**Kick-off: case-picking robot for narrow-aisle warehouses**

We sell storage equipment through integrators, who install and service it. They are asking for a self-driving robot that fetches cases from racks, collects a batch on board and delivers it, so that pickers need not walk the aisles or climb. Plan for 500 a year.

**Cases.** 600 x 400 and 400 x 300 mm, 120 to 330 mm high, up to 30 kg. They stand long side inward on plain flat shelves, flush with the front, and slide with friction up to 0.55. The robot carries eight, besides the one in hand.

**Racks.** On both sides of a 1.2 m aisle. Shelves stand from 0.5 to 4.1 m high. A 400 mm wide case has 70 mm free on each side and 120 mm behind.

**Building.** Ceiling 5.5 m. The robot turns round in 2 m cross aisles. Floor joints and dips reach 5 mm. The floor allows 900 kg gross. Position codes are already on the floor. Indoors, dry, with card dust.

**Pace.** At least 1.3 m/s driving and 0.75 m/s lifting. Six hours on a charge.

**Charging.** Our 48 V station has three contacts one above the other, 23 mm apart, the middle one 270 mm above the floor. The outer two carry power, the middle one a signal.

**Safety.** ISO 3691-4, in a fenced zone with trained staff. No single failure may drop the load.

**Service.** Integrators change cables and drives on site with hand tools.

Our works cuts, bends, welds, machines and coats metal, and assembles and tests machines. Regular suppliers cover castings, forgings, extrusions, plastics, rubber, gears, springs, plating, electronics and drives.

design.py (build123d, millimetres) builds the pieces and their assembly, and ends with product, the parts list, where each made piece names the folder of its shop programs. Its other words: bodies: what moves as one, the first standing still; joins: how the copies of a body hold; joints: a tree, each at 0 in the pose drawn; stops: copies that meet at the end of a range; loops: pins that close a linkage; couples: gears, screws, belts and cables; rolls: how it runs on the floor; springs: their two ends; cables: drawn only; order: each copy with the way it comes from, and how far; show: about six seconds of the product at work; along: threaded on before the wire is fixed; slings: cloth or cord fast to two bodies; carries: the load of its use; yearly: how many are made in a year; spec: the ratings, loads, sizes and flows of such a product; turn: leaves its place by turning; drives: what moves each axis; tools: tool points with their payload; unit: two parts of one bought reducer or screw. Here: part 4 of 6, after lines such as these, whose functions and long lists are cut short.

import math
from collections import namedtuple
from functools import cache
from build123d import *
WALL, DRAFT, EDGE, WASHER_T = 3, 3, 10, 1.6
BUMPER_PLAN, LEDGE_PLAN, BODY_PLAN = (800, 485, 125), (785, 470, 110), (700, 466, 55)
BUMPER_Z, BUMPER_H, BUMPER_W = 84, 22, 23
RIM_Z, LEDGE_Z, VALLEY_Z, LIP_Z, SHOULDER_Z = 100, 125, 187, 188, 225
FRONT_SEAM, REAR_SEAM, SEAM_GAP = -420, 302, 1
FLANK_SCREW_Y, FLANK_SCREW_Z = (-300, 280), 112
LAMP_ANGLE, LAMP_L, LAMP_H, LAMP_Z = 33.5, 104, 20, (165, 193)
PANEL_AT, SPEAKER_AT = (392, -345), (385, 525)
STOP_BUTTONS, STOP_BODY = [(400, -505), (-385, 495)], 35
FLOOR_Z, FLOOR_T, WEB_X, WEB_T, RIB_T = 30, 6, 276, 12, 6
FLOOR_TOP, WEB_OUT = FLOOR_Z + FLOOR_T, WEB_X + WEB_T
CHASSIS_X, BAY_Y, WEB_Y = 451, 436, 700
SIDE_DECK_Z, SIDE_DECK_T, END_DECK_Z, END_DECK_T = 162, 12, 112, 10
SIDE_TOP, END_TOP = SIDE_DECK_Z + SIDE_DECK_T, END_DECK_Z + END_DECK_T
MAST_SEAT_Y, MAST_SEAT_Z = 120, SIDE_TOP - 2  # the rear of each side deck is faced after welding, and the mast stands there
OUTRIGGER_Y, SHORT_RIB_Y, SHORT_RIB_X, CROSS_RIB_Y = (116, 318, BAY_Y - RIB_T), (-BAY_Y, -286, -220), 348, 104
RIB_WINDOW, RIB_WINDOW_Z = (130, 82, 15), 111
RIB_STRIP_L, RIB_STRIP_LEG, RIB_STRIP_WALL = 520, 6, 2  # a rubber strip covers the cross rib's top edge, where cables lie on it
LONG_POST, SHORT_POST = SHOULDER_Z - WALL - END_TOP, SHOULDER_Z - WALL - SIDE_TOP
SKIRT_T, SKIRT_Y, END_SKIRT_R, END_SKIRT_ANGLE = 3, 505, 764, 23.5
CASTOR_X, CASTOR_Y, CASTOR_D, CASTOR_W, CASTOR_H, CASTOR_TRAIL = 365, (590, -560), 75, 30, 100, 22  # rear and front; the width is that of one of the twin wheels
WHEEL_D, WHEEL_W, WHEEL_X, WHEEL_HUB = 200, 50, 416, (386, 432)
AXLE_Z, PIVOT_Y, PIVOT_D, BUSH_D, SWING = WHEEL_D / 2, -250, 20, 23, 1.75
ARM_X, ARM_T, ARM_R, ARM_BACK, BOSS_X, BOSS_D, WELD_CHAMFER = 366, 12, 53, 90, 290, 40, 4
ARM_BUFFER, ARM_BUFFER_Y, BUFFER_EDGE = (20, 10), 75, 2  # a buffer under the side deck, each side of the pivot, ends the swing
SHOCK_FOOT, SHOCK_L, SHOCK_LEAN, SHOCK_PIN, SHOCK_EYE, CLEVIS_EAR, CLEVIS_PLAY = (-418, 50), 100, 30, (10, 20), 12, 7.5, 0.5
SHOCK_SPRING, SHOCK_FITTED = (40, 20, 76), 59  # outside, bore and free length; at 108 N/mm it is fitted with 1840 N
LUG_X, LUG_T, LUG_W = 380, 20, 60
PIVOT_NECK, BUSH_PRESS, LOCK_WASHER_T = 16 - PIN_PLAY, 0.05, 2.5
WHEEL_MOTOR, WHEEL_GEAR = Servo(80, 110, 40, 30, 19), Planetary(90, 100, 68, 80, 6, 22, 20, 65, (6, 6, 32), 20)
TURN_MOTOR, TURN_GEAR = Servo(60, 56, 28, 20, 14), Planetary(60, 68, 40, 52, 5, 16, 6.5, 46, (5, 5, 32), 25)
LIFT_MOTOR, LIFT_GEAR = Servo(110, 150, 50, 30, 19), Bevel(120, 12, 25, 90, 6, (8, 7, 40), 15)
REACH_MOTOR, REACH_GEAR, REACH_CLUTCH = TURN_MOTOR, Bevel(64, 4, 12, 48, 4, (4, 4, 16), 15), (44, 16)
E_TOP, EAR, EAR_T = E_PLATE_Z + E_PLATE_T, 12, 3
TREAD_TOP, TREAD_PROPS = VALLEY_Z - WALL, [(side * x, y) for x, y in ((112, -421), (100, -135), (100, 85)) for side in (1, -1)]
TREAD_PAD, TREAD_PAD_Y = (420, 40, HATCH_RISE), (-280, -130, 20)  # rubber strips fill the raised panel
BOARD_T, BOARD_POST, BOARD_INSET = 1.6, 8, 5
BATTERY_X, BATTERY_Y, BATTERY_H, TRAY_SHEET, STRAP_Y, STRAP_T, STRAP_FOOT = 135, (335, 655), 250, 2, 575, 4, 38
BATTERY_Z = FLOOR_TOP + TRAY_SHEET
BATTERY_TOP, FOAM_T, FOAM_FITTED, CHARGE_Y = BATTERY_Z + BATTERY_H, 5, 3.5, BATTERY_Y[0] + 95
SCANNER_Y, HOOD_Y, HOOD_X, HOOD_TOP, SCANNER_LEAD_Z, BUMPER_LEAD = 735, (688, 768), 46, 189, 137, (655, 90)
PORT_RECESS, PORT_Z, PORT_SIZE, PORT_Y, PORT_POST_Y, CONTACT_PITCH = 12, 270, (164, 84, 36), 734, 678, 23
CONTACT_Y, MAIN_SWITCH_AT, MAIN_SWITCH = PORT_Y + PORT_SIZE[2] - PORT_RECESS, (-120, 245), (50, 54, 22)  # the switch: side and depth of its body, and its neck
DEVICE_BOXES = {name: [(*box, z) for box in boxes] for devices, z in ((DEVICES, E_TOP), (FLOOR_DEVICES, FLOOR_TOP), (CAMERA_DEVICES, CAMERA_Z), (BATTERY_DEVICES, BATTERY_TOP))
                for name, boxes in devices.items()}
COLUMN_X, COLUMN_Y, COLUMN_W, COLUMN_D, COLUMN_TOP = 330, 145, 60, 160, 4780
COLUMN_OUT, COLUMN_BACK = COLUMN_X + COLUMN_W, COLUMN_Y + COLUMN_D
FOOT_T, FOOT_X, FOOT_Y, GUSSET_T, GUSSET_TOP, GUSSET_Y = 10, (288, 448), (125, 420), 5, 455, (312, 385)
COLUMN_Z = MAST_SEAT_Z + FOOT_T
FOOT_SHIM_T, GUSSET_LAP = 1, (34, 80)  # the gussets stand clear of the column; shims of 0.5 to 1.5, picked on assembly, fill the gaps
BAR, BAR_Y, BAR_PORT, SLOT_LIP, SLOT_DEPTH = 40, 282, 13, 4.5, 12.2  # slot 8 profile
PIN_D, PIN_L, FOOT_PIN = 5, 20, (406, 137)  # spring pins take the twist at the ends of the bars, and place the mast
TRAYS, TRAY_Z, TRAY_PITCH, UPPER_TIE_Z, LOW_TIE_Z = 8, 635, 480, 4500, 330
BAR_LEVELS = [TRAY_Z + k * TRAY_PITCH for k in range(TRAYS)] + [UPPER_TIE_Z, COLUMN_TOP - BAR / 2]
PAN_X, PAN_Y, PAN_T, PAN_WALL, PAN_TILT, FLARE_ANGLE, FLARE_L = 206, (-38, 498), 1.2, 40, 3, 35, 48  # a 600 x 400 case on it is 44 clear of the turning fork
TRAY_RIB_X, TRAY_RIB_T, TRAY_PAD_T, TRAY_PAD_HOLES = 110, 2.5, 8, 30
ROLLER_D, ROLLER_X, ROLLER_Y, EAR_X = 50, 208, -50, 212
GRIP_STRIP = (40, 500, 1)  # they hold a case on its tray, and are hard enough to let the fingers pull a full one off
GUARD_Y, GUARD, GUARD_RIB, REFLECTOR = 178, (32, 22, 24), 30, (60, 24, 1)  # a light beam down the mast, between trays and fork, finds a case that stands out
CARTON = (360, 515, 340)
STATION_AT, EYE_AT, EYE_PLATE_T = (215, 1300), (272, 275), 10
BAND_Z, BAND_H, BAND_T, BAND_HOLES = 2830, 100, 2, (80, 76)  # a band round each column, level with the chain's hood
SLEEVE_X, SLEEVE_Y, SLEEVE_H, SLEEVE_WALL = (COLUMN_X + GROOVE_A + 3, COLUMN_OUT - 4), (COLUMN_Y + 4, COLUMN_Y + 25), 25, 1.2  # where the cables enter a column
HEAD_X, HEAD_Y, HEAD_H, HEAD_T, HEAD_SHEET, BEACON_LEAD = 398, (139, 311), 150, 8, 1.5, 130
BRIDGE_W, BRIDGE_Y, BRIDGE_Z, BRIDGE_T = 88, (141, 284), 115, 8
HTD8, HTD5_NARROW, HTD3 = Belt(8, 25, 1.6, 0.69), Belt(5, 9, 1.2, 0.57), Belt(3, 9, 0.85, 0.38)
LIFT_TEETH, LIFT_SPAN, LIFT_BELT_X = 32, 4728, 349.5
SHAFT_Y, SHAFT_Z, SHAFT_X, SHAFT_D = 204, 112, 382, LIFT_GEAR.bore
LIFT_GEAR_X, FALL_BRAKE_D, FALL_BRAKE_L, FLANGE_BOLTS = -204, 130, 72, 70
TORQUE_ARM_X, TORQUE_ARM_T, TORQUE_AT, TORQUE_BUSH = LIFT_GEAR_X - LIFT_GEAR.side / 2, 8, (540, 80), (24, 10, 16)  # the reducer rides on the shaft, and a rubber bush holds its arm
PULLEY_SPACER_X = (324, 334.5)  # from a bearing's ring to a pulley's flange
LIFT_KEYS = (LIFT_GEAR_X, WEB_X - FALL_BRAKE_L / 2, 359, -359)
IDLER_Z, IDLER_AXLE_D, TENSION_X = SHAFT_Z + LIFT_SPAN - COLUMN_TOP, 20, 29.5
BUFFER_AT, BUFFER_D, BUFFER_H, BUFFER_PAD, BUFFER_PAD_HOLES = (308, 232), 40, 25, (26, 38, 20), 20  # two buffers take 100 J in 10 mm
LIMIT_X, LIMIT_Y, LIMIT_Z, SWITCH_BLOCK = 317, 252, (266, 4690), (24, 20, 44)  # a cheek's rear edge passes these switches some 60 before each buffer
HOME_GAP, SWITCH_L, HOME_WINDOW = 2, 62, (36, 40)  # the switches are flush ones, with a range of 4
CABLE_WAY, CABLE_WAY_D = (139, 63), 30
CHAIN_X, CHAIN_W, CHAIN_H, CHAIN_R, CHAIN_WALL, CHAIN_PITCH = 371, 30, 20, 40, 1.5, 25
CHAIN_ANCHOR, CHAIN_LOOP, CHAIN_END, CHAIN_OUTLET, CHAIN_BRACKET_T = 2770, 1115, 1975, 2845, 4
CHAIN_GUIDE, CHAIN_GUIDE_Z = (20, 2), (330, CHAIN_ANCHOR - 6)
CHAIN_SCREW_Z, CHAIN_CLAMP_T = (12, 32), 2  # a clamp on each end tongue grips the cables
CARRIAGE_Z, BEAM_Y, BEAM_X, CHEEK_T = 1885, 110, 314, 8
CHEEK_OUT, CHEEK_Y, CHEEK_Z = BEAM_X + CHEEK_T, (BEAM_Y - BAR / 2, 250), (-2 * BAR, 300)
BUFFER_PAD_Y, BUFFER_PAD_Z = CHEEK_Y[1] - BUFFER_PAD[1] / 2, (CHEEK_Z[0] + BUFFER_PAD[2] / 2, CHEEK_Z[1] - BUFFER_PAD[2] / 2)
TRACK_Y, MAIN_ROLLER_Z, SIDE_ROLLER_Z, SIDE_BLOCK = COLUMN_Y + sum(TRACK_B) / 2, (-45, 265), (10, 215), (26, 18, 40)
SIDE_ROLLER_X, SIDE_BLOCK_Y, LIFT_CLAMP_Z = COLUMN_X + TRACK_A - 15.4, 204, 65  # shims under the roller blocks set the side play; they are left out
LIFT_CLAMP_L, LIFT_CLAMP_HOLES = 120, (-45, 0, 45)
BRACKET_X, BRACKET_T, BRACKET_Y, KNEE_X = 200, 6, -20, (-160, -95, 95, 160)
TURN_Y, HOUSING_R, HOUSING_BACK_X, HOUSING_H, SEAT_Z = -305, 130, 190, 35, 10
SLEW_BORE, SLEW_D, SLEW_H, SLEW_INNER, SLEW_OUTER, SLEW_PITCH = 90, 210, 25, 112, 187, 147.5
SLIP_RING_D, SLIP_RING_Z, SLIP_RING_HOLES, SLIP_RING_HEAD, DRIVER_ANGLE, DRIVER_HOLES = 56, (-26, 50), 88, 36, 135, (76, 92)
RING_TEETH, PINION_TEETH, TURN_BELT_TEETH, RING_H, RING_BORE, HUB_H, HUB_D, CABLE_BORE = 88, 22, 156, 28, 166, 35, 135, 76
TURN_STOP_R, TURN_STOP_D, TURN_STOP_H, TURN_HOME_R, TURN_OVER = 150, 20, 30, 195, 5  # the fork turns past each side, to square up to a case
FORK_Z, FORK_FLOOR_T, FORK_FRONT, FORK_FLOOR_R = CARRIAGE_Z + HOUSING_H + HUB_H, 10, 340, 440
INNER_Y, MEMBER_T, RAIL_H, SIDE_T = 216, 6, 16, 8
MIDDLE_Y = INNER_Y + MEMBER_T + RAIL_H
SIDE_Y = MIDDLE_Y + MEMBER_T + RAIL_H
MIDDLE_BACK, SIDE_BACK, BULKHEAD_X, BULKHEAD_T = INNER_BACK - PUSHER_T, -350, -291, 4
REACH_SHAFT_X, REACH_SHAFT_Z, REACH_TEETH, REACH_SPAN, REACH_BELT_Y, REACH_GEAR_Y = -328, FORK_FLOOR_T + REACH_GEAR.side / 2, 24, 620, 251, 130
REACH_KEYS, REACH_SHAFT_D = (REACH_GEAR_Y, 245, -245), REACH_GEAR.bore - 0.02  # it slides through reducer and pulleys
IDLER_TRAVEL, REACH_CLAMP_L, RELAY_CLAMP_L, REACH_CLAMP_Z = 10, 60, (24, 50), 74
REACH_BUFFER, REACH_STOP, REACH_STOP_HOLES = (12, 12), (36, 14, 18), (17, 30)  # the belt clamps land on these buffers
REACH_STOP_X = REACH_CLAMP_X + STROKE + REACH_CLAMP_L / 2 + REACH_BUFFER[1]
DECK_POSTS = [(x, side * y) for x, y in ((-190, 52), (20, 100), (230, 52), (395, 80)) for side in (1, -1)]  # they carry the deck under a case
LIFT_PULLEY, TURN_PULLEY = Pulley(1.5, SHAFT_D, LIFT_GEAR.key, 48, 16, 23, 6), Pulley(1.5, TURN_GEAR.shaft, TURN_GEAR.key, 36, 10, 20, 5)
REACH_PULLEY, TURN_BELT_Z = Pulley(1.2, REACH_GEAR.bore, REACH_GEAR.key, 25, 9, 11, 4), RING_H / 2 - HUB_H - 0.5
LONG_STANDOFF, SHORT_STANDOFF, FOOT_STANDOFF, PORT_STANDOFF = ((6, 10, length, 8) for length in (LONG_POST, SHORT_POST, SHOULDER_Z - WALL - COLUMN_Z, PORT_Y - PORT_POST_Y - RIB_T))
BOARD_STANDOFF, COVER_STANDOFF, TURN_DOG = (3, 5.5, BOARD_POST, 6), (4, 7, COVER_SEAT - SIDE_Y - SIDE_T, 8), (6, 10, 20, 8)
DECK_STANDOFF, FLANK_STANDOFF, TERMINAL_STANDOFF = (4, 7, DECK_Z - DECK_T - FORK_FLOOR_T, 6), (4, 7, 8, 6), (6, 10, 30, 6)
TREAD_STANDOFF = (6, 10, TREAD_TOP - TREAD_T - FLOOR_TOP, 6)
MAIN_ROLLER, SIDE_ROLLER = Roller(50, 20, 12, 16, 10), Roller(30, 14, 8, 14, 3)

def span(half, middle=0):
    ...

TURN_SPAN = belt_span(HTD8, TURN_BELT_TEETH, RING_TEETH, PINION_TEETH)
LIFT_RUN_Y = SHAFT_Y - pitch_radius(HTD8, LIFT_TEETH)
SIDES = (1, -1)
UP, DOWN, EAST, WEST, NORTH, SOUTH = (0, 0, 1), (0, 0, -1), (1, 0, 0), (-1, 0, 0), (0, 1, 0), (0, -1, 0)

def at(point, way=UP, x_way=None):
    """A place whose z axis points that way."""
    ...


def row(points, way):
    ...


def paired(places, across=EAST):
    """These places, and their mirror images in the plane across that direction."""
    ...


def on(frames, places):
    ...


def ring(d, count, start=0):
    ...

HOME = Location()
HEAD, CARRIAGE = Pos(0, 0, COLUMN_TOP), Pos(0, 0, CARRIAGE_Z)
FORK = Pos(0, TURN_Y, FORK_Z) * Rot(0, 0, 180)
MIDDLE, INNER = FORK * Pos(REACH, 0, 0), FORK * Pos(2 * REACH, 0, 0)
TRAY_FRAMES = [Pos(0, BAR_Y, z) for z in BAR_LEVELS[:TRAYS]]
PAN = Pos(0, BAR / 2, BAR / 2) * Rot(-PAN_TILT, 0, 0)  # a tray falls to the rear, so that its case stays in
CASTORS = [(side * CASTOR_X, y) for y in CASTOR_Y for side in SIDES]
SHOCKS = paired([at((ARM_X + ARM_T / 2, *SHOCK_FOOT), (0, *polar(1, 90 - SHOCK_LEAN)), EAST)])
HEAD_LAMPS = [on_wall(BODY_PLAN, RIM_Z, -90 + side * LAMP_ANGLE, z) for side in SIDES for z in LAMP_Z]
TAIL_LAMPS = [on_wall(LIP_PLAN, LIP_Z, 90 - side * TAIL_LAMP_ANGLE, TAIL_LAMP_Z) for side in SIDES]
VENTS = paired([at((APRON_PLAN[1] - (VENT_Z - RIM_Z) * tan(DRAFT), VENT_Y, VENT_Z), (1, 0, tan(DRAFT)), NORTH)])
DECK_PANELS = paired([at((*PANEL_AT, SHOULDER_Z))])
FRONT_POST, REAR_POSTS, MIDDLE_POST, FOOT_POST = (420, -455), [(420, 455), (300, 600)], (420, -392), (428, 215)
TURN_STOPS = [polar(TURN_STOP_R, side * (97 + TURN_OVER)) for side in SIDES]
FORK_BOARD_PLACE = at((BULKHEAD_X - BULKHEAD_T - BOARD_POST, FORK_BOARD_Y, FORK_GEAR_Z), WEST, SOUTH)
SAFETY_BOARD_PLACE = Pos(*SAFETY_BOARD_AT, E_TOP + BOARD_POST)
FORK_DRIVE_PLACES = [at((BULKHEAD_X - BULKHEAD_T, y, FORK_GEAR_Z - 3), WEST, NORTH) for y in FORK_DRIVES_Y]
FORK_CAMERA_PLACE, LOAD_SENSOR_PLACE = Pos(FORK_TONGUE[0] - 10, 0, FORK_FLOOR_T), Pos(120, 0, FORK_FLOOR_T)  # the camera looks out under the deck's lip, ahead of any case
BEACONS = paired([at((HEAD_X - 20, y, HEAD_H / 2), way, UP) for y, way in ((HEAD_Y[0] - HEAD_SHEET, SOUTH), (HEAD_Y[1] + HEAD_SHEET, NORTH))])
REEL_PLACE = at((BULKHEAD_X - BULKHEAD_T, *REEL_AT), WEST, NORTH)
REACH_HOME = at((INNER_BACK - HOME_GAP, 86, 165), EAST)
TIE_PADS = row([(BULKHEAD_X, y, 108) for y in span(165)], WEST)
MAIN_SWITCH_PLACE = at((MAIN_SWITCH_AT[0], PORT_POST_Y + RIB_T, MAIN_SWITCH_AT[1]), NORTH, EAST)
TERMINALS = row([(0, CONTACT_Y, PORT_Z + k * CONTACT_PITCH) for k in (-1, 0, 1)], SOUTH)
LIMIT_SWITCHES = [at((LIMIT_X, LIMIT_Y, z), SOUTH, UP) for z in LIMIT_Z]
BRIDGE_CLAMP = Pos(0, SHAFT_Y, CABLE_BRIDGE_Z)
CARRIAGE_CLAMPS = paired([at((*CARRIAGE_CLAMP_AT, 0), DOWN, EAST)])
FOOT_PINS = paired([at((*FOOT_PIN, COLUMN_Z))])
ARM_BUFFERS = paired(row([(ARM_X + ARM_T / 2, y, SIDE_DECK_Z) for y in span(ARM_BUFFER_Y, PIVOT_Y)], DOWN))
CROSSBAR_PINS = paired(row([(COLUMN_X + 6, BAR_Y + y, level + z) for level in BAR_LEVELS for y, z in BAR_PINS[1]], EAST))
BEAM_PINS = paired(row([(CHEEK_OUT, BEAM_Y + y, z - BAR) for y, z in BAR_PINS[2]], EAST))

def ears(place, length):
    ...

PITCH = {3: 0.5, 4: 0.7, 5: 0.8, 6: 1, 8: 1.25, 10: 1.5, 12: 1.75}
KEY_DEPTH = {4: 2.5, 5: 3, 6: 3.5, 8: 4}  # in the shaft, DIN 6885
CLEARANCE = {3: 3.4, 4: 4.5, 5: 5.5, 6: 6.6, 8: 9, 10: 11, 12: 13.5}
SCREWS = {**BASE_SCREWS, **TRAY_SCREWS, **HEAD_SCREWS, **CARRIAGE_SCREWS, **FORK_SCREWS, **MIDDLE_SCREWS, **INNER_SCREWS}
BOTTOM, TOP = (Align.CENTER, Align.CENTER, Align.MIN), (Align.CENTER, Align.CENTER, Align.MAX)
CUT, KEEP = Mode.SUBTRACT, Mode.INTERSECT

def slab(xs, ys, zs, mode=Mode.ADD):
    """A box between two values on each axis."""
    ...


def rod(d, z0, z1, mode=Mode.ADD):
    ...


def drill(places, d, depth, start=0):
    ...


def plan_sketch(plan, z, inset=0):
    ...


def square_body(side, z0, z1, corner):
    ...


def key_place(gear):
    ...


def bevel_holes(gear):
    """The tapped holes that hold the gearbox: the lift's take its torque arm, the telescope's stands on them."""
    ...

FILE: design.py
@cache
def make_battery():
    with BuildPart() as pack:
        slab(span(BATTERY_X), BATTERY_Y, (BATTERY_Z, BATTERY_TOP))
        fillet(pack.edges().filter_by(Axis.Z), 8)
        chamfer(pack.edges().group_by(Axis.Z)[0], 2)
        with Locations(*[(x, y) for x in (-60, 0, 60) for y in (BATTERY_Y[0] + 35, CHARGE_Y)]):  # two poles and a data socket, for the load and for charging
            rod(22, BATTERY_TOP, BATTERY_TOP + 14)
        drill(SCREWS["Fuse holder screw"].places, 4, EAR_T + 8)
    return pack.part


@cache
def make_main_switch():
    side, depth, neck = MAIN_SWITCH
    with BuildPart() as switch:
        slab(span(side / 2), span(side / 2), (0, depth))
        fillet(switch.edges().filter_by(Axis.Z), 4)
        slab(span(12), span(side / 2 + EAR), (0, EAR_T))
        rod(neck, depth, depth + 17)
        slab(span(3), span(neck / 2 - 1), (depth + 17, depth + 26))  # its key
        drill(ears(HOME, side), CLEARANCE[4], EAR_T)
    return switch.part


@cache
def make_slip_ring():
    with BuildPart() as stator:
        rod(SLIP_RING_D, *SLIP_RING_Z)
        rod(SLIP_RING_HOLES + 12, -4, 0)
        rod(24.1, 0, SLIP_RING_Z[1], CUT)
        rod(40.1, -10.1, SLIP_RING_Z[1] - 9.9, CUT)
        drill(row([(x, y, 0) for x, y in ring(SLIP_RING_HOLES, 4, 45)], UP), CLEARANCE[4], 4)
    return stator.part


@cache
def make_slip_ring_rotor():
    floor = FORK_Z - CARRIAGE_Z + FORK_FLOOR_T
    with BuildPart() as rotor:
        rod(40, -10, SLIP_RING_Z[1] - 10)
        rod(24, 0, floor)
        square_body(SLIP_RING_HEAD, floor - 2, floor + 21, 3)
    return rotor.part


@cache
def make_scanner():
    with BuildPart() as scanner:
        slab(span(42), span(28), (0, 3))
        slab(span(26), span(26), (3, 18))
        rod(52, 54, 61)
        rod(20, 18, 54)
        drill(row([(x, 21, 3) for x in span(35)], UP), CLEARANCE[4], 3)
    return scanner.part


@cache
def make_scanner_window():
    with BuildPart() as window:
        with Locations((0, 0, 18)):
            Cone(25, 23, 36, align=BOTTOM)
        rod(20, 18, 54, CUT)
    return window.part


@cache
def make_proximity_switch():
    """M12 x 1; its face lies at z = 0."""
    with BuildPart() as switch:
        rod(12, -55, 0)
        rod(8, -SWITCH_L, -55)
    return switch.part


@cache
def make_stop_button():
    with BuildPart() as body:
        rod(36, 0, 7)
        rod(22, -STOP_BODY, 0)
        rod(16.2, 0, 7, CUT)
    return body.part


@cache
def make_stop_head(d):
    with BuildPart() as head:
        rod(d, 11, 26)
        fillet(head.edges().group_by(Axis.Z)[-1], 6)
        rod(16.2, 0, 11)
    return head.part


@cache
def make_stop_station():
    with BuildPart() as box:
        slab(span(24), span(48), (0, 20))
        fillet(box.edges().filter_by(Axis.Z), 5)
        rod(36, 20, 26)
        rod(16.2, 19, 26, CUT)
        drill(row([(0, y, 20) for y in span(38)], UP), CLEARANCE[4], 20)
    return box.part


@cache
def make_lamp_strip(radius):
    """A flat lamp that follows a round wall."""
    with BuildPart() as lamp:
        with BuildSketch(Plane.XY.offset(-10)):
            SlotOverall(LAMP_L, LAMP_H)
        extrude(amount=20)
        with Locations(Pos(0, 0, -radius) * Rot(90, 0, 0)):
            Cylinder(radius + 3, 2 * LAMP_H, mode=KEEP)
            Cylinder(radius + 0.02, 2 * LAMP_H, mode=CUT)
    return lamp.part


@cache
def make_pad(length, width, corner, slots=0, buttons=0):
    """A thin self-adhesive unit: a lamp, a grille or a keypad."""
    with BuildPart() as pad:
        with BuildSketch() as face:
            RectangleRounded(length, width, corner)
            if slots:
                with GridLocations(1, (width - 16) / (slots - 1), 1, slots):
                    SlotOverall(length - corner - 12, 3, mode=CUT)
        extrude(amount=3)
        if buttons:
            with GridLocations(1, width / buttons, 1, buttons):
                rod(16, 3, 4.5)
    return pad.part


@cache
def make_bumper():
    """A rubber switch strip that sits under the rim of a ledge."""
    with BuildPart() as bumper:
        extrude(plan_sketch(BUMPER_PLAN, BUMPER_Z), amount=BUMPER_H)
        fillet(bumper.edges().group_by(Axis.Z)[0] + bumper.edges().group_by(Axis.Z)[-1], 9)
        extrude(plan_sketch(BUMPER_PLAN, BUMPER_Z, BUMPER_W), amount=BUMPER_H, mode=CUT)
        extrude(plan_sketch(LEDGE_PLAN, RIM_Z, -0.3), amount=BUMPER_H, mode=CUT)
        slab(span(BUMPER_PLAN[0]), (SEAM_GAP - FRONT_SEAM, 2 * BUMPER_PLAN[0]), (0, LEDGE_Z), KEEP)
    return bumper.part


@cache
def make_carton():
    width, length, height = CARTON
    with BuildPart() as carton:
        slab(span(width / 2 - 3), (3, length - 3), (0, height - 10))
        slab(span(width / 2), (0, length), (0.58 * height, height))  # the lid
        slab(span(width / 2 - 7), (7, length - 7), (4, height - 4), CUT)
    return carton.part


# ---------------------------------------------------------------- the parts list: what each piece is, and where its copies stand
PIECES, PLACES, BODIES = {}, {}, {"base": []}
HANDS, ARMS = ("left", "right"), ("near", "far")
YELLOW, DARK, GREY = "#f2e600", "#3c3f44", "#d9dbe0"
FRAME_STEEL, LIGHT_STEEL, ZINC_STEEL = (("mild steel S235", finish) for finish in (f"{DARK} paint", f"{GREY} paint", "zinc steel"))
BRIGHT_STEEL, BELTING, BUFFER = ("steel C45", "blackened steel"), ("TPU", "black plastic"), ("polyurethane", "black plastic")
STAINLESS, PROFILE, FORMED = ("stainless steel 304", "stainless steel"), ("aluminium 6063-T6", "anodised aluminium"), ("ABS", f"{YELLOW} plastic")
ALLOY, BLACK_ALLOY = ("aluminium 6061-T6", "anodised aluminium"), ("aluminium 6061-T6", "#1c1c1f anodised")
ALLOY_SHEET, WHITE_SHEET = ("aluminium 5052-H32", "anodised aluminium"), ("aluminium 5052-H32", "#eeeef2 paint")
STEEL, BRASS, ALUMINIUM, MOTOR_BLACK = ("steel", "steel"), ("brass", "brass"), ("aluminium", "aluminium"), ("aluminium", "black paint")
BLACK_PLASTIC, RUBBER = ("ABS", "black plastic"), ("rubber", "black rubber")


def stand(name, entry, body, places):
    """List a piece. With several bodies, its copies are dealt out among them in equal runs, the first run to the first body."""
    bodies = [body] if isinstance(body, str) else body
    PIECES[name], PLACES[name] = entry, places
    for k in range(len(places)):
        BODIES.setdefault(bodies[k * len(bodies) // len(places)], []).append(f"{name}-{k + 1}")


def made(name, stock, body, places, **more):
    stand(name, {"folder": name.lower().replace(" ", "_"), "material": stock[0], "finish": stock[1], **more}, body, places)


def bought(name, text, stock, grams, body, places, **more):
    stand(name, {"bought": text, "material": stock[0], "finish": stock[1], "grams": grams, **more}, body, places)


def standard(name, text, body, places):
    stand(name, {"bought": text}, body, places)


def threads(places, d, depth, male=False, pitch=None):
    return [{"male": male, "d": d, "pitch": pitch or PITCH[d], "from": xyz(place), "to": xyz(place * Pos(0, 0, -depth))} for place in places]


def xyz(place):
    return [round(value, 3) + 0 for value in (place.position if isinstance(place, Location) else place)]


def both(part, sides=HANDS):
    return [f"{side} {part}" for side in sides]


def numbered(part, count):
    return [f"{part} {k + 1}" for k in range(count)]


def twin(x0, x1, frame=HOME):
    """An upright plate between x0 and x1, and the same plate on the other side."""
    return [frame, frame * Pos(-x0 - x1, 0, 0)]


def arm_twin(y, thickness, frame):
    return [frame, frame * Pos(0, -2 * y - thickness, 0)]


def turned_over(z, frame=HOME):
    """A piece, and the same piece turned over about the level z to the other side."""
    return [frame, frame * Pos(0, 0, 2 * z) * Rot(0, 180, 0)]


def outward(x, y, z, x_way=None, way=1):
    return [at((side * x, y, z), (side * way, 0, 0), x_way) for side in SIDES]


def on_arms(frame, xs, y, z, way=1, x_way=EAST):
    return [frame * at((x, side * y, z), (0, side * way, 0), x_way) for side in SIDES for x in xs]


def lifted(places, z):
    return [place * Pos(0, 0, z) for place in places]


def under(name, depth, frames=HOME):
    """Places on the axes of these screws, so far under their heads."""
    return lifted(on(frames, SCREWS[name].places), -depth)


def post(name, size, stock, grams, body, places):
    d, across, length, stud = size
    bought(name, f"male-female hexagon standoff M{d} x {length:g} + {stud}, {across} across flats", stock, grams, body, places,
           threads=threads([HOME], d, stud, True) + threads([Pos(0, 0, length)], d, min(2 * d, length - 2)))


def slot_nuts(name, body, screws, through, frames=HOME):
    places = [at(place.position, place.z_axis.direction, WEST if place.position.X > 0 else EAST) for place in under(screws, through + SLOT_LIP, frames)]
    bought(name, "slot nut M6 for slot 8", ("steel", "zinc steel"), 10, body, places, threads=threads([Pos(0, 0, 1.2)], 6, 7.6))


def key(name, size, body, places):
    bought(name, "parallel key DIN 6885 A {} x {} x {}".format(*size), STEEL, round(math.prod(size) * 0.0075, 1), body, places)


def gear_motor(name, text, gear, motor, grams, case_body, output_body, rotor_body, places, motor_place, holes, output_holes=()):
    bought(f"{name} reducer", text, ALUMINIUM, grams[0], case_body, places, threads=threads(holes, gear.screw, 16 if gear in (WHEEL_GEAR, TURN_GEAR) else 2 * gear.screw + 1))
    bought(f"{name} reducer output", text, STEEL, grams[1], output_body, places, **({"threads": output_holes} if output_holes else {}))
    flanges = [place * motor_place for place in places]
    bought(f"{name} stator", text, MOTOR_BLACK, grams[2], case_body, flanges)
    bought(f"{name} rotor", text, STEEL, grams[3], rotor_body, flanges)
    bought(f"{name} encoder", text, BLACK_PLASTIC, grams[4], case_body, flanges)
    if motor.brake:
        bought(f"{name} brake", text, ("steel", "black paint"), grams[5], case_body, flanges)


def unit(text, places, *parts):
    """A bought unit of several parts: (name, stock, grams, body), and further words if any."""
    for name, stock, grams, body, *more in parts:
        bought(name, text, stock, grams, body, places, **(more[0] if more else {}))


def home_switch(name, body, places, seat):
    """It is screwed in to its gap, and locked by a nut that stands at the seat."""
    bought(f"{name} home switch", "inductive proximity switch M12 x 1, shielded for flush mounting, 24 V, range 4 on all metals", ("brass", "nickel"), 30, body, places, threads=threads([HOME], 12, 55, True, 1))
    bought(f"{name} switch nut", "lock nut M12 x 1", ("brass", "nickel"), 4, body, lifted(places, seat), threads=threads([Pos(0, 0, 4)], 12, 4, pitch=1))


def spring_pins(name, body, places):
    bought(name, f"slotted spring pin ISO 8752 {PIN_D} x {PIN_L}", ("spring steel", "blackened steel"), 2, body, places)


def toothed(belt):
    return f"HTD {belt.pitch}M, {belt.width} wide"


# Chassis
ENDS = [HOME, Rot(0, 0, 180)]
made("Floor plate", FRAME_STEEL, "base", [HOME])
made("Web", FRAME_STEEL, "base", twin(WEB_X, WEB_OUT))
made("Cross rib", FRAME_STEEL, "base", [HOME])
made("Outrigger", FRAME_STEEL, "base", [place for y in OUTRIGGER_Y for place in twin(WEB_OUT, CHASSIS_X, Pos(0, y, 0))])
made("Short rib", FRAME_STEEL, "base", [place for y in SHORT_RIB_Y for place in twin(WEB_OUT, SHORT_RIB_X, Pos(0, y, 0))])
made("Side deck", FRAME_STEEL, "base", [HOME])
made("Right side deck", FRAME_STEEL, "base", [HOME])
made("End deck", FRAME_STEEL, "base", ENDS[:1])
made("Front deck", FRAME_STEEL, "base", ENDS[1:])
made("End skirt", FRAME_STEEL, "base", [Rot(0, 0, end * 90 - END_SKIRT_ANGLE) for end in SIDES])
made("Side skirt", FRAME_STEEL, "base", twin(CHASSIS_X, CHASSIS_X + SKIRT_T))
made("Battery tray", FRAME_STEEL, "base", [HOME])
made("Port plate", FRAME_STEEL, "base", [HOME])
made("Bumper rail", FRAME_STEEL, "base", ENDS)

# Castors, suspension and drive wheels
CASTOR = f"heavy swivel castor with top plate, twin cast polyurethane wheels {CASTOR_D} x {CASTOR_W} on steel centres, 400 kg"
unit(CASTOR, [Pos(*point) for point in CASTORS], ("Castor plate", ("steel", "zinc steel"), 420, "base"), ("Castor fork", ("steel", "zinc steel"), 720, numbered("castor", 4)))
made("Castor spacer", ALLOY, "base", [Pos(*point) for point in CASTORS])
bought("Castor wheel", CASTOR, ("polyurethane", "#a5262c plastic"), 620, numbered("castor wheel", 4), [at((x, y + CASTOR_TRAIL, CASTOR_D / 2), EAST) for x, y in CASTORS])
made("Swing arm", FRAME_STEEL, both("swing arm"), twin(ARM_X, ARM_X + ARM_T))
made("Arm boss", FRAME_STEEL, both("swing arm"), outward(BOSS_X, PIVOT_Y, AXLE_Z))
made("Shock lug", FRAME_STEEL, "base", twin(ARM_X, ARM_X + ARM_T))
SHOCK_EARS = [at((-(ARM_T + CLEVIS_PLAY) / 2, 0, z), EAST) for z in (0, SHOCK_L)]
unit(f"hydraulic shock absorber, {SHOCK_L} between clevis pins, 8 N s/mm, with a die spring {SHOCK_SPRING[0]} x {SHOCK_SPRING[2]} of 108 N/mm", SHOCKS,
     ("Shock absorber", ("steel", "zinc steel"), 190, both("shock"), {"threads": threads(SHOCK_EARS[:1], 8, CLEVIS_EAR)}),
     ("Shock rod", STEEL, 150, both("shock rod"), {"threads": threads(SHOCK_EARS[1:], 8, CLEVIS_EAR)}),
     ("Shock spring", ("spring steel", "blue paint"), 190, both("shock")))
bought("Shock pin", "shoulder screw ISO 7379 {} x {}, M8".format(*SHOCK_PIN), ("steel", "blackened steel"), 26, both("shock") + both("shock rod"),
       [shock * ear for ear in SHOCK_EARS for shock in SHOCKS], threads=threads([HOME], 8, 13, True))
bought("Pivot bush", f"flanged composite bush {PIVOT_D} x {BUSH_D} x 21.5", ("bronze", "bronze"), 19, both("swing arm") * 2,
       outward(BOSS_X, PIVOT_Y, AXLE_Z, way=-1) + outward(ARM_X + ARM_T, PIVOT_Y, AXLE_Z))
made("Pivot pin", BRIGHT_STEEL, "base", outward(WEB_X + 0.5, PIVOT_Y, AXLE_Z))
made("Pivot lug", ZINC_STEEL, "base", twin(LUG_X, LUG_X + LUG_T))
bought("Arm buffer", "polyurethane buffer {} x {}, 80 Shore A, M6".format(*ARM_BUFFER), BUFFER, 9, "base", ARM_BUFFERS, threads=threads([HOME], 6, 10, True))
bought("Pivot washer", "large washer DIN 9021 M8", ("steel", "zinc steel"), 6, "base", under("Pivot screw", 2))
WHEEL_DRIVES = outward(ARM_X, 0, AXLE_Z, SOUTH)
gear_motor("Wheel", "servo motor 48 V 750 W with brake, encoder and planetary reducer 20:1", WHEEL_GEAR, WHEEL_MOTOR, (1900, 1500, 1900, 800, 200, 800),
           both("swing arm"), both("wheel"), both("wheel rotor"), WHEEL_DRIVES, Pos(0, 0, -WHEEL_GEAR.length),
           row([(x, y, 0) for x, y in ring(WHEEL_GEAR.circle, 4, 45)], UP), threads([Pos(0, 0, WHEEL_GEAR.shaft_l)], 8, 22))
key("Wheel key", WHEEL_GEAR.key, both("wheel"), [place * key_place(WHEEL_GEAR) for place in WHEEL_DRIVES])
unit(f"drive wheel {WHEEL_D} x {WHEEL_W}, polyurethane on cast iron, keyed bore 22", outward(WHEEL_X, 0, AXLE_Z, SOUTH),
     ("Wheel hub", ("cast iron", "grey paint"), 3800, both("wheel")), ("Tyre", ("polyurethane", "#8a3324 plastic"), 520, both("wheel")))
bought("Wheel washer", "shaft end washer 32 x 8.4 x 2", ("steel", "zinc steel"), 11, both("wheel"), under("Wheel screw", 2 + LOCK_WASHER_T))
bought("Wheel lock washer", "wedge-lock washer pair M8", ("steel", "zinc steel"), 2, both("wheel"), under("Wheel screw", LOCK_WASHER_T))

# Electrics in the base
made("Electrical plate", ZINC_STEEL, "base", [HOME])
bought("Plate spacer", "spacer sleeve 14 x 6.4 x 6", ALUMINIUM, 3, "base", under("Electrical plate screw", E_TOP - FLOOR_TOP))

for name, text, stock, grams in [
        ("Computer", "fanless industrial computer 24 V 40 W with WLAN, Ethernet, single-pair Ethernet, CAN and inertial sensor", MOTOR_BLACK, 1700),
        ("Safety controller", "modular safety controller 24 V, 32 inputs, 8 pulse-tested and 8 plain outputs, CANopen", ("ABS", "yellow plastic"), 650),
        ("Converter", "DC converter 48 V to 24 V 300 W", ALUMINIUM, 650),
        ("Lift servo drive", "servo drive 48 V 40 A, 120 A peak, CANopen, two-channel STO, brake output", MOTOR_BLACK, 900),
        ("Wheel servo drive", "servo drive 48 V 20 A, 60 A peak, CANopen, two-channel STO, brake output", MOTOR_BLACK, 450),
        ("Contactor", "DC contactor 48 V 150 A, coil 24 V, mirror contact", BLACK_PLASTIC, 420),
        ("Main fuse", "fuse 80 V DC 125 A in its holder", BLACK_PLASTIC, 90),
        ("Charge fuse", "fuse 80 V DC 50 A in its holder", BLACK_PLASTIC, 90),
        ("Fuse box", "fuse box 80 V DC with plus and minus bars, fuses 60, 30, 30, 20, 10 and 5 A", BLACK_PLASTIC, 320),
        ("Precharge relay", "precharge relay 60 V DC 10 A, coil 24 V, with a voltage monitor and time-out that release the contactor's coil", BLACK_PLASTIC, 70),
        ("Precharge resistor", "precharge resistor 10 ohm 50 W in an aluminium case", ALUMINIUM, 40),
        ("Brake resistor", "brake resistor 3 ohm 200 W", ALUMINIUM, 480),
        ("Floor camera", "floor code camera 24 V with ring light", BLACK_PLASTIC, 260)]:
    bought(name, text, stock, grams, "base", [Pos(*box[3:]) for box in DEVICE_BOXES[name]])
bought("Main switch", "battery isolator 60 V DC 200 A with a removable key", BLACK_PLASTIC, 210, "base", [MAIN_SWITCH_PLACE])
made("Camera stand", ZINC_STEEL, "base", [HOME])
made("Cable bridge", ZINC_STEEL, "base", [HOME])
made("Deck plate", ALLOY_SHEET, "base", [HOME])
bought("Deck spacer", "spacer sleeve 12 x 4.3 x 6", ALUMINIUM, 2, "base", under("Deck plate screw", TREAD_TOP - SIDE_TOP))
post("Deck prop", TREAD_STANDOFF, STEEL, 95, "base", [Pos(*point, FLOOR_TOP) for point in TREAD_PROPS])
bought("Deck pad", "EPDM strip {} x {} x {}, self-adhesive".format(*TREAD_PAD), RUBBER, 80, "base", [Pos(0, y, TREAD_TOP) for y in TREAD_PAD_Y])
bought("Lead clamp", "split cable clamp, four ways", ("PA6", "black plastic"), 35, "base", [BRIDGE_CLAMP])
bought("Edge strip", f"rubber edge strip for a wall of {RIB_T}", RUBBER, 12, "base", [at((0, CROSS_RIB_Y, RIB_WINDOW_Z), NORTH, EAST)])
bought("Rib strip", f"rubber edge strip for a wall of {RIB_T}, {RIB_STRIP_L} long, self-adhesive", RUBBER, 28, "base", [Pos(0, CROSS_RIB_Y + RIB_T / 2, SIDE_DECK_Z)])
made("Safety board", ("FR4", "green"), "base", [SAFETY_BOARD_PLACE])
post("Safety board post", BOARD_STANDOFF, BRASS, 2, "base", under("Safety board screw", BOARD_T + BOARD_POST))
bought("Battery", "LiFePO4 battery 48 V 42 Ah with protection, thermistors, CAN, a power key input and a switched charging port", ("steel", "black paint"), 24000, "base", [HOME],
       threads=threads(under("Fuse holder screw", EAR_T), 4, 8))
bought("Battery pad", f"EPDM foam strip 250 x 50 x {FOAM_T}, self-adhesive", ("foam", "black rubber"), 8, "base", [HOME])
made("Battery strap", ZINC_STEEL, "base", [HOME])
post("Port post", PORT_STANDOFF, STEEL, 30, "base", row([(place.position.X, PORT_POST_Y + RIB_T, PORT_Z) for place in SCREWS["Port screw"].places], NORTH))
made("Charging block", ("phenolic laminate", "black plastic"), "base", [HOME])
made("Charging contact", ("copper", "copper"), "base", [Pos(0, 0, k * CONTACT_PITCH) for k in (-1, 0, 1)])
post("Terminal post", TERMINAL_STANDOFF, BRASS, 20, "base", TERMINALS)
bought("Terminal washer", "conical spring washer DIN 6796 M6", ("spring steel", "zinc steel"), 2, "base", under("Terminal screw", WASHER_T))
made("Scanner hood", ("mild steel S235", "black paint"), "base", ENDS)
bought("Hood grommet", "rubber grommet 10 x 7 for a wall of 2", RUBBER, 1, "base", on(ENDS, [at((0, HOOD_Y[0], SCANNER_LEAD_Z), SOUTH)]))
bought("Web grommet", f"rubber grommet {CABLE_WAY_D} x 26 for a wall of {WEB_T}", RUBBER, 5, "base", outward(WEB_OUT, *CABLE_WAY))
unit("safety laser scanner 24 V, 270 degrees, protective field 3 m", on(ENDS, [Pos(0, SCANNER_Y, END_TOP + 2)]),
     ("Scanner", ("aluminium", "#1d3f78 paint"), 220, "base"), ("Scanner window", ("PC", "black plastic"), 60, "base"))

# Covers of the base, and what sits on them
for name in ("Front cover", "Middle cover", "Tail apron", "Rear cover"):
    made(name, FORMED, "base", [HOME])
post("Long post", LONG_STANDOFF, STEEL, 65, "base", [place for cover in ("Front", "Rear") for place in under(f"{cover} cover screw", WASHER_T + WALL + LONG_POST)])
for job in ("Front cover", "Front ledge", "Middle cover", "Apron", "Rear cover", "Port"):
    standard(f"{job} washer", "ISO7089 M6", "base", under(f"{job} screw", WASHER_T))
post("Short post", SHORT_STANDOFF, STEEL, 30, "base", paired([at((*MIDDLE_POST, SIDE_TOP))]))
post("Foot post", FOOT_STANDOFF, STEEL, 24, "base", paired([at((*FOOT_POST, COLUMN_Z))]))
post("Flank post", FLANK_STANDOFF, STEEL, 3, "base", paired(row([(CHASSIS_X + SKIRT_T, y, FLANK_SCREW_Z) for y in FLANK_SCREW_Y], EAST)))
bought("Bumper", "safety switch strip, EPDM, two channels", ("rubber", f"{DARK} rubber"), 620, "base", ENDS)
STOPS = row([(*point, SHOULDER_Z) for point in STOP_BUTTONS], UP)
unit("mushroom emergency stop for a 22 mm hole, short body, 2 NC", STOPS,
     ("Stop button", ("PA6", "yellow plastic"), 40, "base", {"threads": threads([HOME], 22, 14, True, 1.5)}), ("Stop button head", ("PA6", "red plastic"), 15, "base"))
bought("Stop button nut", "panel nut M22 x 1.5", BLACK_PLASTIC, 3, "base", lifted(STOPS, -WALL - 5), threads=threads([Pos(0, 0, 5)], 22, 5, pitch=1.5))
bought("Head lamp", "LED strip lamp 24 V 2 W, white, self-adhesive", ("PC", "white plastic"), 9, "base", HEAD_LAMPS)
bought("Tail lamp", "LED strip lamp 24 V 2 W, signal colours, self-adhesive", ("PC", "white plastic"), 9, "base", TAIL_LAMPS)
bought("Vent", "vent grille, self-adhesive", ("ABS", f"{DARK} plastic"), 16, "base", VENTS)
bought("Keypad", "membrane keypad 24 V: power, reset, brake release; self-adhesive", ("PC", f"{DARK} plastic"), 18, "base", DECK_PANELS)
bought("Sounder", "flat warning sounder 24 V 1 W, self-adhesive", ("ABS", "grey plastic"), 10, "base", [Pos(*SPEAKER_AT, SHOULDER_Z)])

# Mast
SLOPE = Vector(0, GUSSET_Y[0] - GUSSET_Y[1], GUSSET_TOP - COLUMN_Z).normalized()
made("Left column", PROFILE, "base", [HOME])
made("Right column", PROFILE, "base", [HOME])
made("Crossbar", PROFILE, "base", [Pos(0, BAR_Y, z) for z in BAR_LEVELS])
made("Low tie", PROFILE, "base", [Pos(0, BAR_Y, LOW_TIE_Z)])
spring_pins("Crossbar pin", "base", CROSSBAR_PINS)
spring_pins("Foot pin", "base", FOOT_PINS)
made("Foot plate", LIGHT_STEEL, "base", turned_over(MAST_SEAT_Z + FOOT_T / 2))
made("Foot gusset", LIGHT_STEEL, "base", [Pos(x + u, 0, 0) for x in (0, -COLUMN_X - COLUMN_OUT) for u in (0, -COLUMN_W - 2 * FOOT_SHIM_T - GUSSET_T)])
made("Foot shim", STAINLESS, "base", [Pos(x + u, 0, 0) for x in (0, -COLUMN_X - COLUMN_OUT) for u in (0, -COLUMN_W - FOOT_SHIM_T)])
standard("Gusset nut", "ISO4032 M6", "base", under("Gusset screw", COLUMN_W + 2 * (FOOT_SHIM_T + GUSSET_T) + 5.2))
made("Foot back", LIGHT_STEEL, "base", [at(Vector(x, GUSSET_Y[1], COLUMN_Z) + SLOPE * 1.4, Vector(EAST).cross(SLOPE), EAST) for x in span(COLUMN_X + COLUMN_W / 2)[::-1]])
made("Drive cover", WHITE_SHEET, "base", [HOME])
slot_nuts("Drive cover nut", "base", "Drive cover screw", HEAD_SHEET)
bought("Lashing eye", "eye bolt DIN 580 M10", ("steel", "zinc steel"), 110, "base", outward(COLUMN_OUT, *EYE_AT, NORTH), threads=threads([HOME], 10, 17, True))
made("Eye plate", ZINC_STEEL, "base", twin(COLUMN_OUT - 6 - EYE_PLATE_T, COLUMN_OUT - 6))
bought("Column sleeve", f"rubber cable sleeve 18 x 21 x {SLEEVE_H}", RUBBER, 3, "base", twin(*SLEEVE_X))
STATIONS, STATION = outward(COLUMN_OUT, *STATION_AT, NORTH), "flat emergency stop station, 2 NC"
bought("Stop station", STATION, ("PA6", "yellow plastic"), 95, "base", STATIONS)
bought("Stop station head", STATION, ("PA6", "red plastic"), 12, "base", lifted(STATIONS, 19))
bought("Cable chain", f"cable chain {CHAIN_W} x {CHAIN_H}, R{CHAIN_R}, with end tongues", ("PA6", "black plastic"), 620, "base", twin(CHAIN_X, CHAIN_X),
       flexible=True)  # its links are rigid and hinged, and it is drawn as one piece that bends
bought("Chain plug", "keyed panel socket with an angled, screened hybrid plug: 2 x 25 A, 8 x 5 A and a data pair", BLACK_PLASTIC, 35, "base", turned_over(CHAIN_OUTLET))
bought("Chain clamp", "strain relief clamp for a cable chain, four ways", ("PA6", "black plastic"), 6, ["base", "carriage"],
       [place for y, z in ((COLUMN_Y, CHAIN_ANCHOR), (COLUMN_Y - 2 * CHAIN_R, CHAIN_END)) for place in paired([at((CHAIN_X, y - CHAIN_WALL, z + sum(CHAIN_SCREW_Z) / 2), SOUTH, EAST)])])
made("Chain guide", PROFILE, "base", turned_over(sum(CHAIN_GUIDE_Z) / 2))
made("Column band", WHITE_SHEET, "base", turned_over(BAND_Z))
made("Chain hood", ("ABS", "white plastic"), "base", twin(CHAIN_X, CHAIN_X))

# Trays
made("Tray", STAINLESS, "base", on(TRAY_FRAMES, [PAN]))
made("Tray rib", STAINLESS, "base", on(TRAY_FRAMES, [Pos(x, 0, 0) for x in span(TRAY_RIB_X)]))
made("Tray pad", STAINLESS, "base", PLACES["Tray rib"])
bought("Grip strip", "ribbed TPU tape {} x {}, 92 Shore A, friction 0.45 to 0.55 on card, self-adhesive".format(*GRIP_STRIP), ("TPU", f"{GREY} plastic"), 24, "base",
       on(TRAY_FRAMES, [PAN * Pos(x, sum(PAN_Y) / 2, PAN_T) for x in span(TRAY_RIB_X)]))
made("Roller ear", STAINLESS, "base", on(TRAY_FRAMES, turned_over(0)))
slot_nuts("Roller ear nut", "base", "Roller ear screw", 3, TRAY_FRAMES)
unit(f"conveyor roller {ROLLER_D} x {2 * ROLLER_X} on ball bearings, axle 12", on(TRAY_FRAMES, [at((0, ROLLER_Y, 0), EAST)]),
     ("Tray roller", ("stainless steel", "stainless steel"), 800, numbered("tray roller", TRAYS)), ("Tray roller axle", STEEL, 400, "base"))
bought("Carton", "carton with lid", ("card", "#c9ab7c paint"), 1400, "base", on(TRAY_FRAMES[1:], [PAN * Pos(0, PAN_Y[0] + 2, PAN_T + GRIP_STRIP[2])]), prop=True)

# Head
made("Head plate", LIGHT_STEEL, "base", [HEAD])
made("Idler bridge", LIGHT_STEEL, "base", twin(LIFT_BELT_X, LIFT_BELT_X, HEAD))
LIFT_IDLERS = on(HEAD, outward(LIFT_BELT_X, SHAFT_Y, IDLER_Z, UP))
made("Idler axle", BRIGHT_STEEL, "base", LIFT_IDLERS)
unit(f"toothed idler {toothed(HTD8)}, {LIFT_TEETH} teeth, on ball bearings", LIFT_IDLERS, ("Lift idler", ALUMINIUM, 430, both("idler")), ("Lift idler sleeve", STEEL, 160, "base"))
standard("Tension nut", "ISO4032 M8", "base", under("Tension screw", BRIDGE_T + 6.8, HEAD))
made("Head cover", WHITE_SHEET, "base", [HEAD])
made("Head end", WHITE_SHEET, "base", twin(HEAD_X, HEAD_X + 2, HEAD))
made("Number plate", ("acrylic", "white plastic"), "base", [HEAD * at((0, y, HEAD_H / 2), way, EAST) for y, way in ((HEAD_Y[0] - HEAD_SHEET, SOUTH), (HEAD_Y[1] + HEAD_SHEET, NORTH))])
bought("Beacon", "LED status lamp 24 V 2 W, self-adhesive", ("PC", "#b9e4c0 plastic"), 12, "base", on(HEAD, BEACONS))
bought("Case guard", "retro-reflective laser light barrier 24 V, 12 m, beam adjustable by 1.5 degrees each way", BLACK_PLASTIC, 30, "base", [HEAD * Pos(0, GUARD_Y, HEAD_T)])
bought("Reflector", "reflector foil {} x {}, self-adhesive".format(*REFLECTOR), ("acrylic", "white plastic"), 2, "base", [Pos(0, GUARD_Y, VALLEY_Z)])
bought("Lift buffer", f"polyurethane buffer {BUFFER_D} x {BUFFER_H}, 80 Shore A, M8", BUFFER, 55, "base", paired([at((*BUFFER_AT, COLUMN_Z))]) + paired([at((*BUFFER_AT, COLUMN_TOP), DOWN)]),
       threads=threads([HOME], 8, 10, True))

# Lift drive
made("Lift shaft", ("steel C45", "steel"), "lift shaft", [Pos(0, SHAFT_Y, SHAFT_Z)])
key("Lift key", LIFT_GEAR.key, "lift shaft", [Pos(x, SHAFT_Y, SHAFT_Z + SHAFT_D / 2 - KEY_DEPTH[LIFT_GEAR.key[0]]) for x in LIFT_KEYS])
gear_motor("Lift", "servo motor 48 V 1.5 kW with brake, multi-turn encoder and right-angle reducer 15:1", LIFT_GEAR, LIFT_MOTOR, (5200, 2600, 4400, 1900, 350, 1700),
           "base", "lift shaft", "lift rotor", [at((LIFT_GEAR_X, SHAFT_Y, SHAFT_Z), WEST, UP)], at((0, LIFT_GEAR.side / 2 + LIFT_GEAR.adapter, 0), SOUTH, EAST), bevel_holes(LIFT_GEAR))
made("Torque arm", ZINC_STEEL, "base", [HOME])
TORQUE_PIVOT = [at((-WEB_X, *TORQUE_AT), EAST)]
bought("Torque bush", "rubber-metal bush {1} x {0} x {2}".format(*TORQUE_BUSH), RUBBER, 22, "base", TORQUE_PIVOT)
bought("Torque screw", "shoulder screw ISO 7379 10 x 16, M8", ("steel", "blackened steel"), 24, "base", TORQUE_PIVOT, threads=threads([HOME], 8, 13, True))
bought("Pulley spacer", "spacer sleeve 32 x 25.1 x 10.5", STEEL, 26, "lift shaft", outward(PULLEY_SPACER_X[0], SHAFT_Y, SHAFT_Z))
unit("spring-applied multi-disc holding brake 24 V 120 Nm", [at((WEB_X, SHAFT_Y, SHAFT_Z), WEST, UP)], ("Fall brake", ("steel", "zinc steel"), 5000, "base"), ("Fall brake disc", STEEL, 700, "lift shaft"))
unit("four-bolt flange bearing 95 x 95 for a shaft of 25, sealed", [at((side * WEB_OUT, SHAFT_Y, SHAFT_Z), (side, 0, 0), (0, side, 0)) for side in SIDES],
     ("Flange bearing", ("cast iron", "#2f5d3a paint"), 620, "base"), ("Flange bearing ring", STEEL, 170, "lift shaft", {"threads": threads([at((0, 19, 31), NORTH)], 6, 6.5)}))
# Two pulleys that are keyed to one shaft stand tooth to tooth, so that their belts share the load and keep it square
for name, belt, teeth, size, grams, body, places in [
        ("Lift pulley", HTD8, LIFT_TEETH, LIFT_PULLEY, 420, "lift shaft", outward(LIFT_BELT_X, SHAFT_Y, SHAFT_Z, UP)),
        ("Turn pinion", HTD8, PINION_TEETH, TURN_PULLEY, 170, "turn pinion", [FORK * at((-TURN_SPAN, 0, TURN_BELT_Z), DOWN, WEST)]),
        ("Reach pulley", HTD5_NARROW, REACH_TEETH, REACH_PULLEY, 42, "reach shaft", on_arms(FORK, [REACH_SHAFT_X], REACH_BELT_Y, REACH_SHAFT_Z, -1, UP))]:
    bought(name, f"timing pulley {toothed(belt)}, {teeth} teeth, keyed bore {size.bore}" + ", keyway centred on a tooth gap" * (len(places) > 1), ALUMINIUM, grams, body, places,
           threads=threads([at((size.hub / 2, 0, size.screw_at), EAST)], size.screw, (size.hub - size.bore) / 2))
# The belts of the lift and the telescope are cut lengths whose ends meet in a clamp; they are drawn closed
bought("Lift belt", f"timing belt {toothed(HTD8)}, open length, steel cords", ("TPU", "white plastic"), 1450, "base", PLACES["Lift pulley"])
made("Switch block", ALLOY, "base", [Pos(0, 0, z - LIMIT_Z[0]) for z in LIMIT_Z], threads=threads([at((LIMIT_X, BAR_Y + SWITCH_BLOCK[1] / 2, LIMIT_Z[0]), NORTH)], 12, SWITCH_BLOCK[1], pitch=1))
home_switch("Lift", "base", LIMIT_SWITCHES, LIMIT_Y - BAR_Y - SWITCH_BLOCK[1] / 2 - 4)  # one at each end of the travel

# Carriage
made("Carriage beam", PROFILE, "carriage", [CARRIAGE * Pos(0, BEAM_Y, -BAR)])
made("Cheek", ZINC_STEEL, "carriage", twin(BEAM_X, CHEEK_OUT, CARRIAGE))
spring_pins("Beam pin", "carriage", on(CARRIAGE, BEAM_PINS))
made("Buffer pad", ALLOY, "carriage", [CARRIAGE * Pos(side * (BEAM_X - BUFFER_PAD[0] / 2), BUFFER_PAD_Y, z) for z in BUFFER_PAD_Z for side in SIDES])
made("Roller block", ALLOY, "carriage", on(on([Pos(0, 0, CARRIAGE_Z + z) for z in SIDE_ROLLER_Z], turned_over(0)), [Pos(CHEEK_OUT, SIDE_BLOCK_Y - SIDE_BLOCK[1] / 2, 0)]))
for name, roller, grams, places in [("Main", MAIN_ROLLER, (60, 110), [place for z in MAIN_ROLLER_Z for place in outward(CHEEK_OUT, TRACK_Y, CARRIAGE_Z + z)]),
                                    ("Side", SIDE_ROLLER, (22, 25), [place for z in SIDE_ROLLER_Z for place in paired([at((SIDE_ROLLER_X, SIDE_BLOCK_Y, CARRIAGE_Z + z), NORTH)])])]:
    unit(f"stud track roller {roller.d} x {roller.width}, M{roller.stud}, cast polyamide tyre on ball bearings", places,
         (f"{name} roller stud", STEEL, grams[0], "carriage", {"threads": threads([HOME], roller.stud, roller.stud_l, True)}),
         (f"{name} roller", ("PA6", "white plastic"), grams[1], numbered(f"{name.lower()} roller", 4)))
standard("Roller nut", "ISO4035 M12", "carriage", lifted(PLACES["Main roller"], -CHEEK_T - 6))
bought("Lift clamp", f"belt clamp {toothed(HTD8)}", ALUMINIUM, 250, "carriage", [place * Pos(CHEEK_OUT, LIFT_RUN_Y, 0) for place in turned_over(0, CARRIAGE * Pos(0, 0, LIFT_CLAMP_Z))],
       threads=threads(row([(0, 0, z) for z in LIFT_CLAMP_HOLES], WEST), 6, 11))
made("Chain bracket", ZINC_STEEL, "carriage", turned_over(CHAIN_END - CARRIAGE_Z + 22, CARRIAGE))
made("Arm bracket", LIGHT_STEEL, "carriage", [CARRIAGE])
made("Knee", LIGHT_STEEL, "carriage", [CARRIAGE * Pos(x, 0, 0) for x in KNEE_X])
slot_nuts("Arm bracket nut", "carriage", "Arm bracket screw", BRACKET_T, CARRIAGE)
made("Carriage arm", ALLOY, "carriage", [CARRIAGE], threads=threads([Pos(0, TURN_Y + TURN_HOME_R, HOUSING_H)], 12, HOUSING_H, pitch=1))
unit(f"crossed roller bearing RU148, {SLEW_BORE} x {SLEW_D} x {SLEW_H}, sealed", [CARRIAGE * Pos(0, TURN_Y, SEAT_Z)], ("Slewing outer ring", STEEL, 3100, "carriage"),
     ("Slewing inner ring", STEEL, 1800, "fork", {"threads": threads(row([(x, y, SLEW_H) for x, y in ring(SLEW_INNER, 12)], UP), 8, SLEW_H)}))
made("Ring pulley", ALLOY, "carriage", [CARRIAGE * Pos(0, TURN_Y, HOUSING_H)])
bought("Turn buffer", f"steel stop pin M8 with a polyurethane sleeve {TURN_STOP_D} x {TURN_STOP_H}", ("steel", "black plastic"), 28, "carriage", [CARRIAGE * Pos(0, TURN_Y + TURN_STOP_R, HOUSING_H)],
       threads=threads([HOME], 8, 10, True))
home_switch("Turn", "carriage", [Pos(0, TURN_Y + TURN_HOME_R, FORK_Z - HOME_GAP)], HOME_GAP - HUB_H)
unit(f"slip ring {SLIP_RING_D} mm with flange and plugs: 2 x 30 A, 12 x 5 A and Ethernet", [CARRIAGE * Pos(0, TURN_Y, 0)], ("Slip ring", ALUMINIUM, 330, "carriage"), ("Slip ring rotor", BLACK_PLASTIC, 150, "fork"))
bought("Cable clamp", "split cable clamp, four narrow ways", ("PA6", "black plastic"), 15, "carriage", on(CARRIAGE, CARRIAGE_CLAMPS))

# Fork
made("Turn hub", ALLOY, "fork", [FORK])
made("Fork floor", BLACK_ALLOY, "fork", [FORK])
made("Slip ring driver", STAINLESS, "fork", [FORK * Pos(0, 0, FORK_FLOOR_T) * Rot(0, 0, DRIVER_ANGLE)])
post("Turn dog", TURN_DOG, STEEL, 12, "fork", on(FORK, row([(*point, 0) for point in TURN_STOPS], DOWN)))
gear_motor("Turn", "servo motor 48 V 200 W with brake, absolute encoder and planetary reducer 25:1 for 1.8 kN of belt pull", TURN_GEAR, TURN_MOTOR, (520, 380, 620, 220, 90, 380), "fork", "turn pinion", "turn rotor",
           [FORK * at((-TURN_SPAN, 0, 0), DOWN, WEST)], Pos(0, 0, -TURN_GEAR.length), row([(x, y, 0) for x, y in ring(TURN_GEAR.circle, 4, 45)], UP))
key("Turn key", TURN_GEAR.key, "turn pinion", [PLACES["Turn reducer"][0] * key_place(TURN_GEAR)])
# The drive's peak pulls the belt with 1250 N; the nine teeth in mesh on the pinion carry 1600.
bought("Turn belt", f"timing belt {toothed(HTD8)}, {TURN_BELT_TEETH} teeth, wound steel cords without a joint", BELTING, 200, "fork", [FORK * at((0, 0, TURN_BELT_Z), UP, WEST)])
made("Turn plate", ZINC_STEEL, "fork", [FORK])
standard("Turn plate washer", "ISO7089 M6", "fork", under("Turn plate screw", WASHER_T, FORK))
made("Jack block", ALLOY, "fork", [FORK])

made("Fork side", BLACK_ALLOY, "fork", arm_twin(SIDE_Y, SIDE_T, FORK))
made("Reach stop", BLACK_ALLOY, "fork", [FORK * Pos(REACH_STOP_X, side * (SIDE_Y - REACH_STOP[1] / 2), REACH_CLAMP_Z) for side in SIDES])
bought("Reach buffer", "polyurethane buffer {} x {}, 80 Shore A, M4".format(*REACH_BUFFER), BUFFER, 3, "fork", on(PLACES["Reach stop"], [at((0, 0, 0), WEST)]), threads=threads([HOME], 4, 8, True))
made("Bulkhead", ALLOY_SHEET, "fork", [FORK], threads=threads([at((BULKHEAD_X, *xyz(REACH_HOME)[1:]), EAST)], 12, BULKHEAD_T, pitch=1))
made("Fork deck", STAINLESS, "fork", [FORK])
post("Deck post", DECK_STANDOFF, BRASS, 8, "fork", [FORK * Pos(*point, FORK_FLOOR_T) for point in DECK_POSTS])
gear_motor("Reach", "servo motor 48 V 200 W with brake, absolute encoder and right-angle reducer 15:1 with a slip clutch set to 8.5 Nm",
           REACH_GEAR, REACH_MOTOR, (780, 480, 620, 220, 90, 380), "fork", "reach shaft", "reach rotor",
           [FORK * at((REACH_SHAFT_X, REACH_GEAR_Y, REACH_SHAFT_Z), NORTH, WEST)], at((0, REACH_GEAR.side / 2 + REACH_GEAR.adapter, 0), SOUTH, EAST), bevel_holes(REACH_GEAR))
made("Reach shaft", ("steel C45", "steel"), "reach shaft", [FORK * at((REACH_SHAFT_X, 0, REACH_SHAFT_Z), UP, NORTH)])
key("Reach key", REACH_GEAR.key, "reach shaft", [PLACES["Reach shaft"][0] * Pos(y, 0, REACH_GEAR.bore / 2 - KEY_DEPTH[REACH_GEAR.key[0]]) for y in REACH_KEYS])
REACH_BEARINGS = on_arms(FORK, [REACH_SHAFT_X], SIDE_Y, REACH_SHAFT_Z)
unit("flanged ball bearing F6900, 10 x 22 x 6, sealed", REACH_BEARINGS, ("Reach bearing", STEEL, 7, "fork"), ("Reach bearing ring", STEEL, 4, "reach shaft"))
unit(f"toothed idler {toothed(HTD5_NARROW)}, {REACH_TEETH} teeth, on ball bearings", on_arms(FORK, [REACH_SHAFT_X + REACH_SPAN], REACH_BELT_Y, REACH_SHAFT_Z),
     ("Reach idler", ALUMINIUM, 40, both("reach idler", ARMS)), ("Reach idler sleeve", STEEL, 14, "fork"))
standard("Reach idler washer", "ISO7089 M8", "fork", on_arms(FORK, [REACH_SHAFT_X + REACH_SPAN], SIDE_Y + SIDE_T, REACH_SHAFT_Z))
standard("Reach idler nut", "ISO7040 M8", "fork", lifted(PLACES["Reach idler washer"], WASHER_T))
bought("Reach belt", f"timing belt {toothed(HTD5_NARROW)}, open length, steel cords", BELTING, 52, "fork", on_arms(FORK, [REACH_SHAFT_X], REACH_BELT_Y, REACH_SHAFT_Z))
bought("Fork servo drive", "servo drive 48 V 10 A, 30 A peak, CANopen, two-channel STO, brake output", MOTOR_BLACK, 210, "fork", on(FORK, FORK_DRIVE_PLACES))
made("Fork board", ("FR4", "green"), "fork", [FORK * FORK_BOARD_PLACE])
post("Fork board post", BOARD_STANDOFF, BRASS, 2, "fork", under("Fork board screw", BOARD_T + BOARD_POST, FORK))
bought("Fork camera", "short-range depth camera 24 V with light, single-pair Ethernet", BLACK_PLASTIC, 110, "fork", [FORK * FORK_CAMERA_PLACE])
bought("Cable reel", "spring cable reel 1.2 m, 8 cores 0.14 mm2, 5 mm thick", BLACK_PLASTIC, 280, "fork", [FORK * REEL_PLACE])
bought("Load sensor", "photoelectric sensor 24 V", BLACK_PLASTIC, 25, "fork", [FORK * LOAD_SENSOR_PLACE])
home_switch("Reach", "fork", [FORK * REACH_HOME], BULKHEAD_X - BULKHEAD_T - 4 - REACH_HOME.position.X)
standard("Tie pad", "FOOT 20x3", "fork", on(FORK, TIE_PADS))
post("Side cover post", COVER_STANDOFF, BRASS, 8, "fork", under("Side cover screw", WALL + COVER_STANDOFF[2], FORK))
for name in ("Near side cover", "Far side cover", "Nose cover"):
    made(name, FORMED, "fork", [FORK])

# Telescope
made("Middle arm", BLACK_ALLOY, "middle stage", arm_twin(MIDDLE_Y, MEMBER_T, MIDDLE))
made("Stage tie", BLACK_ALLOY, "middle stage", [MIDDLE])
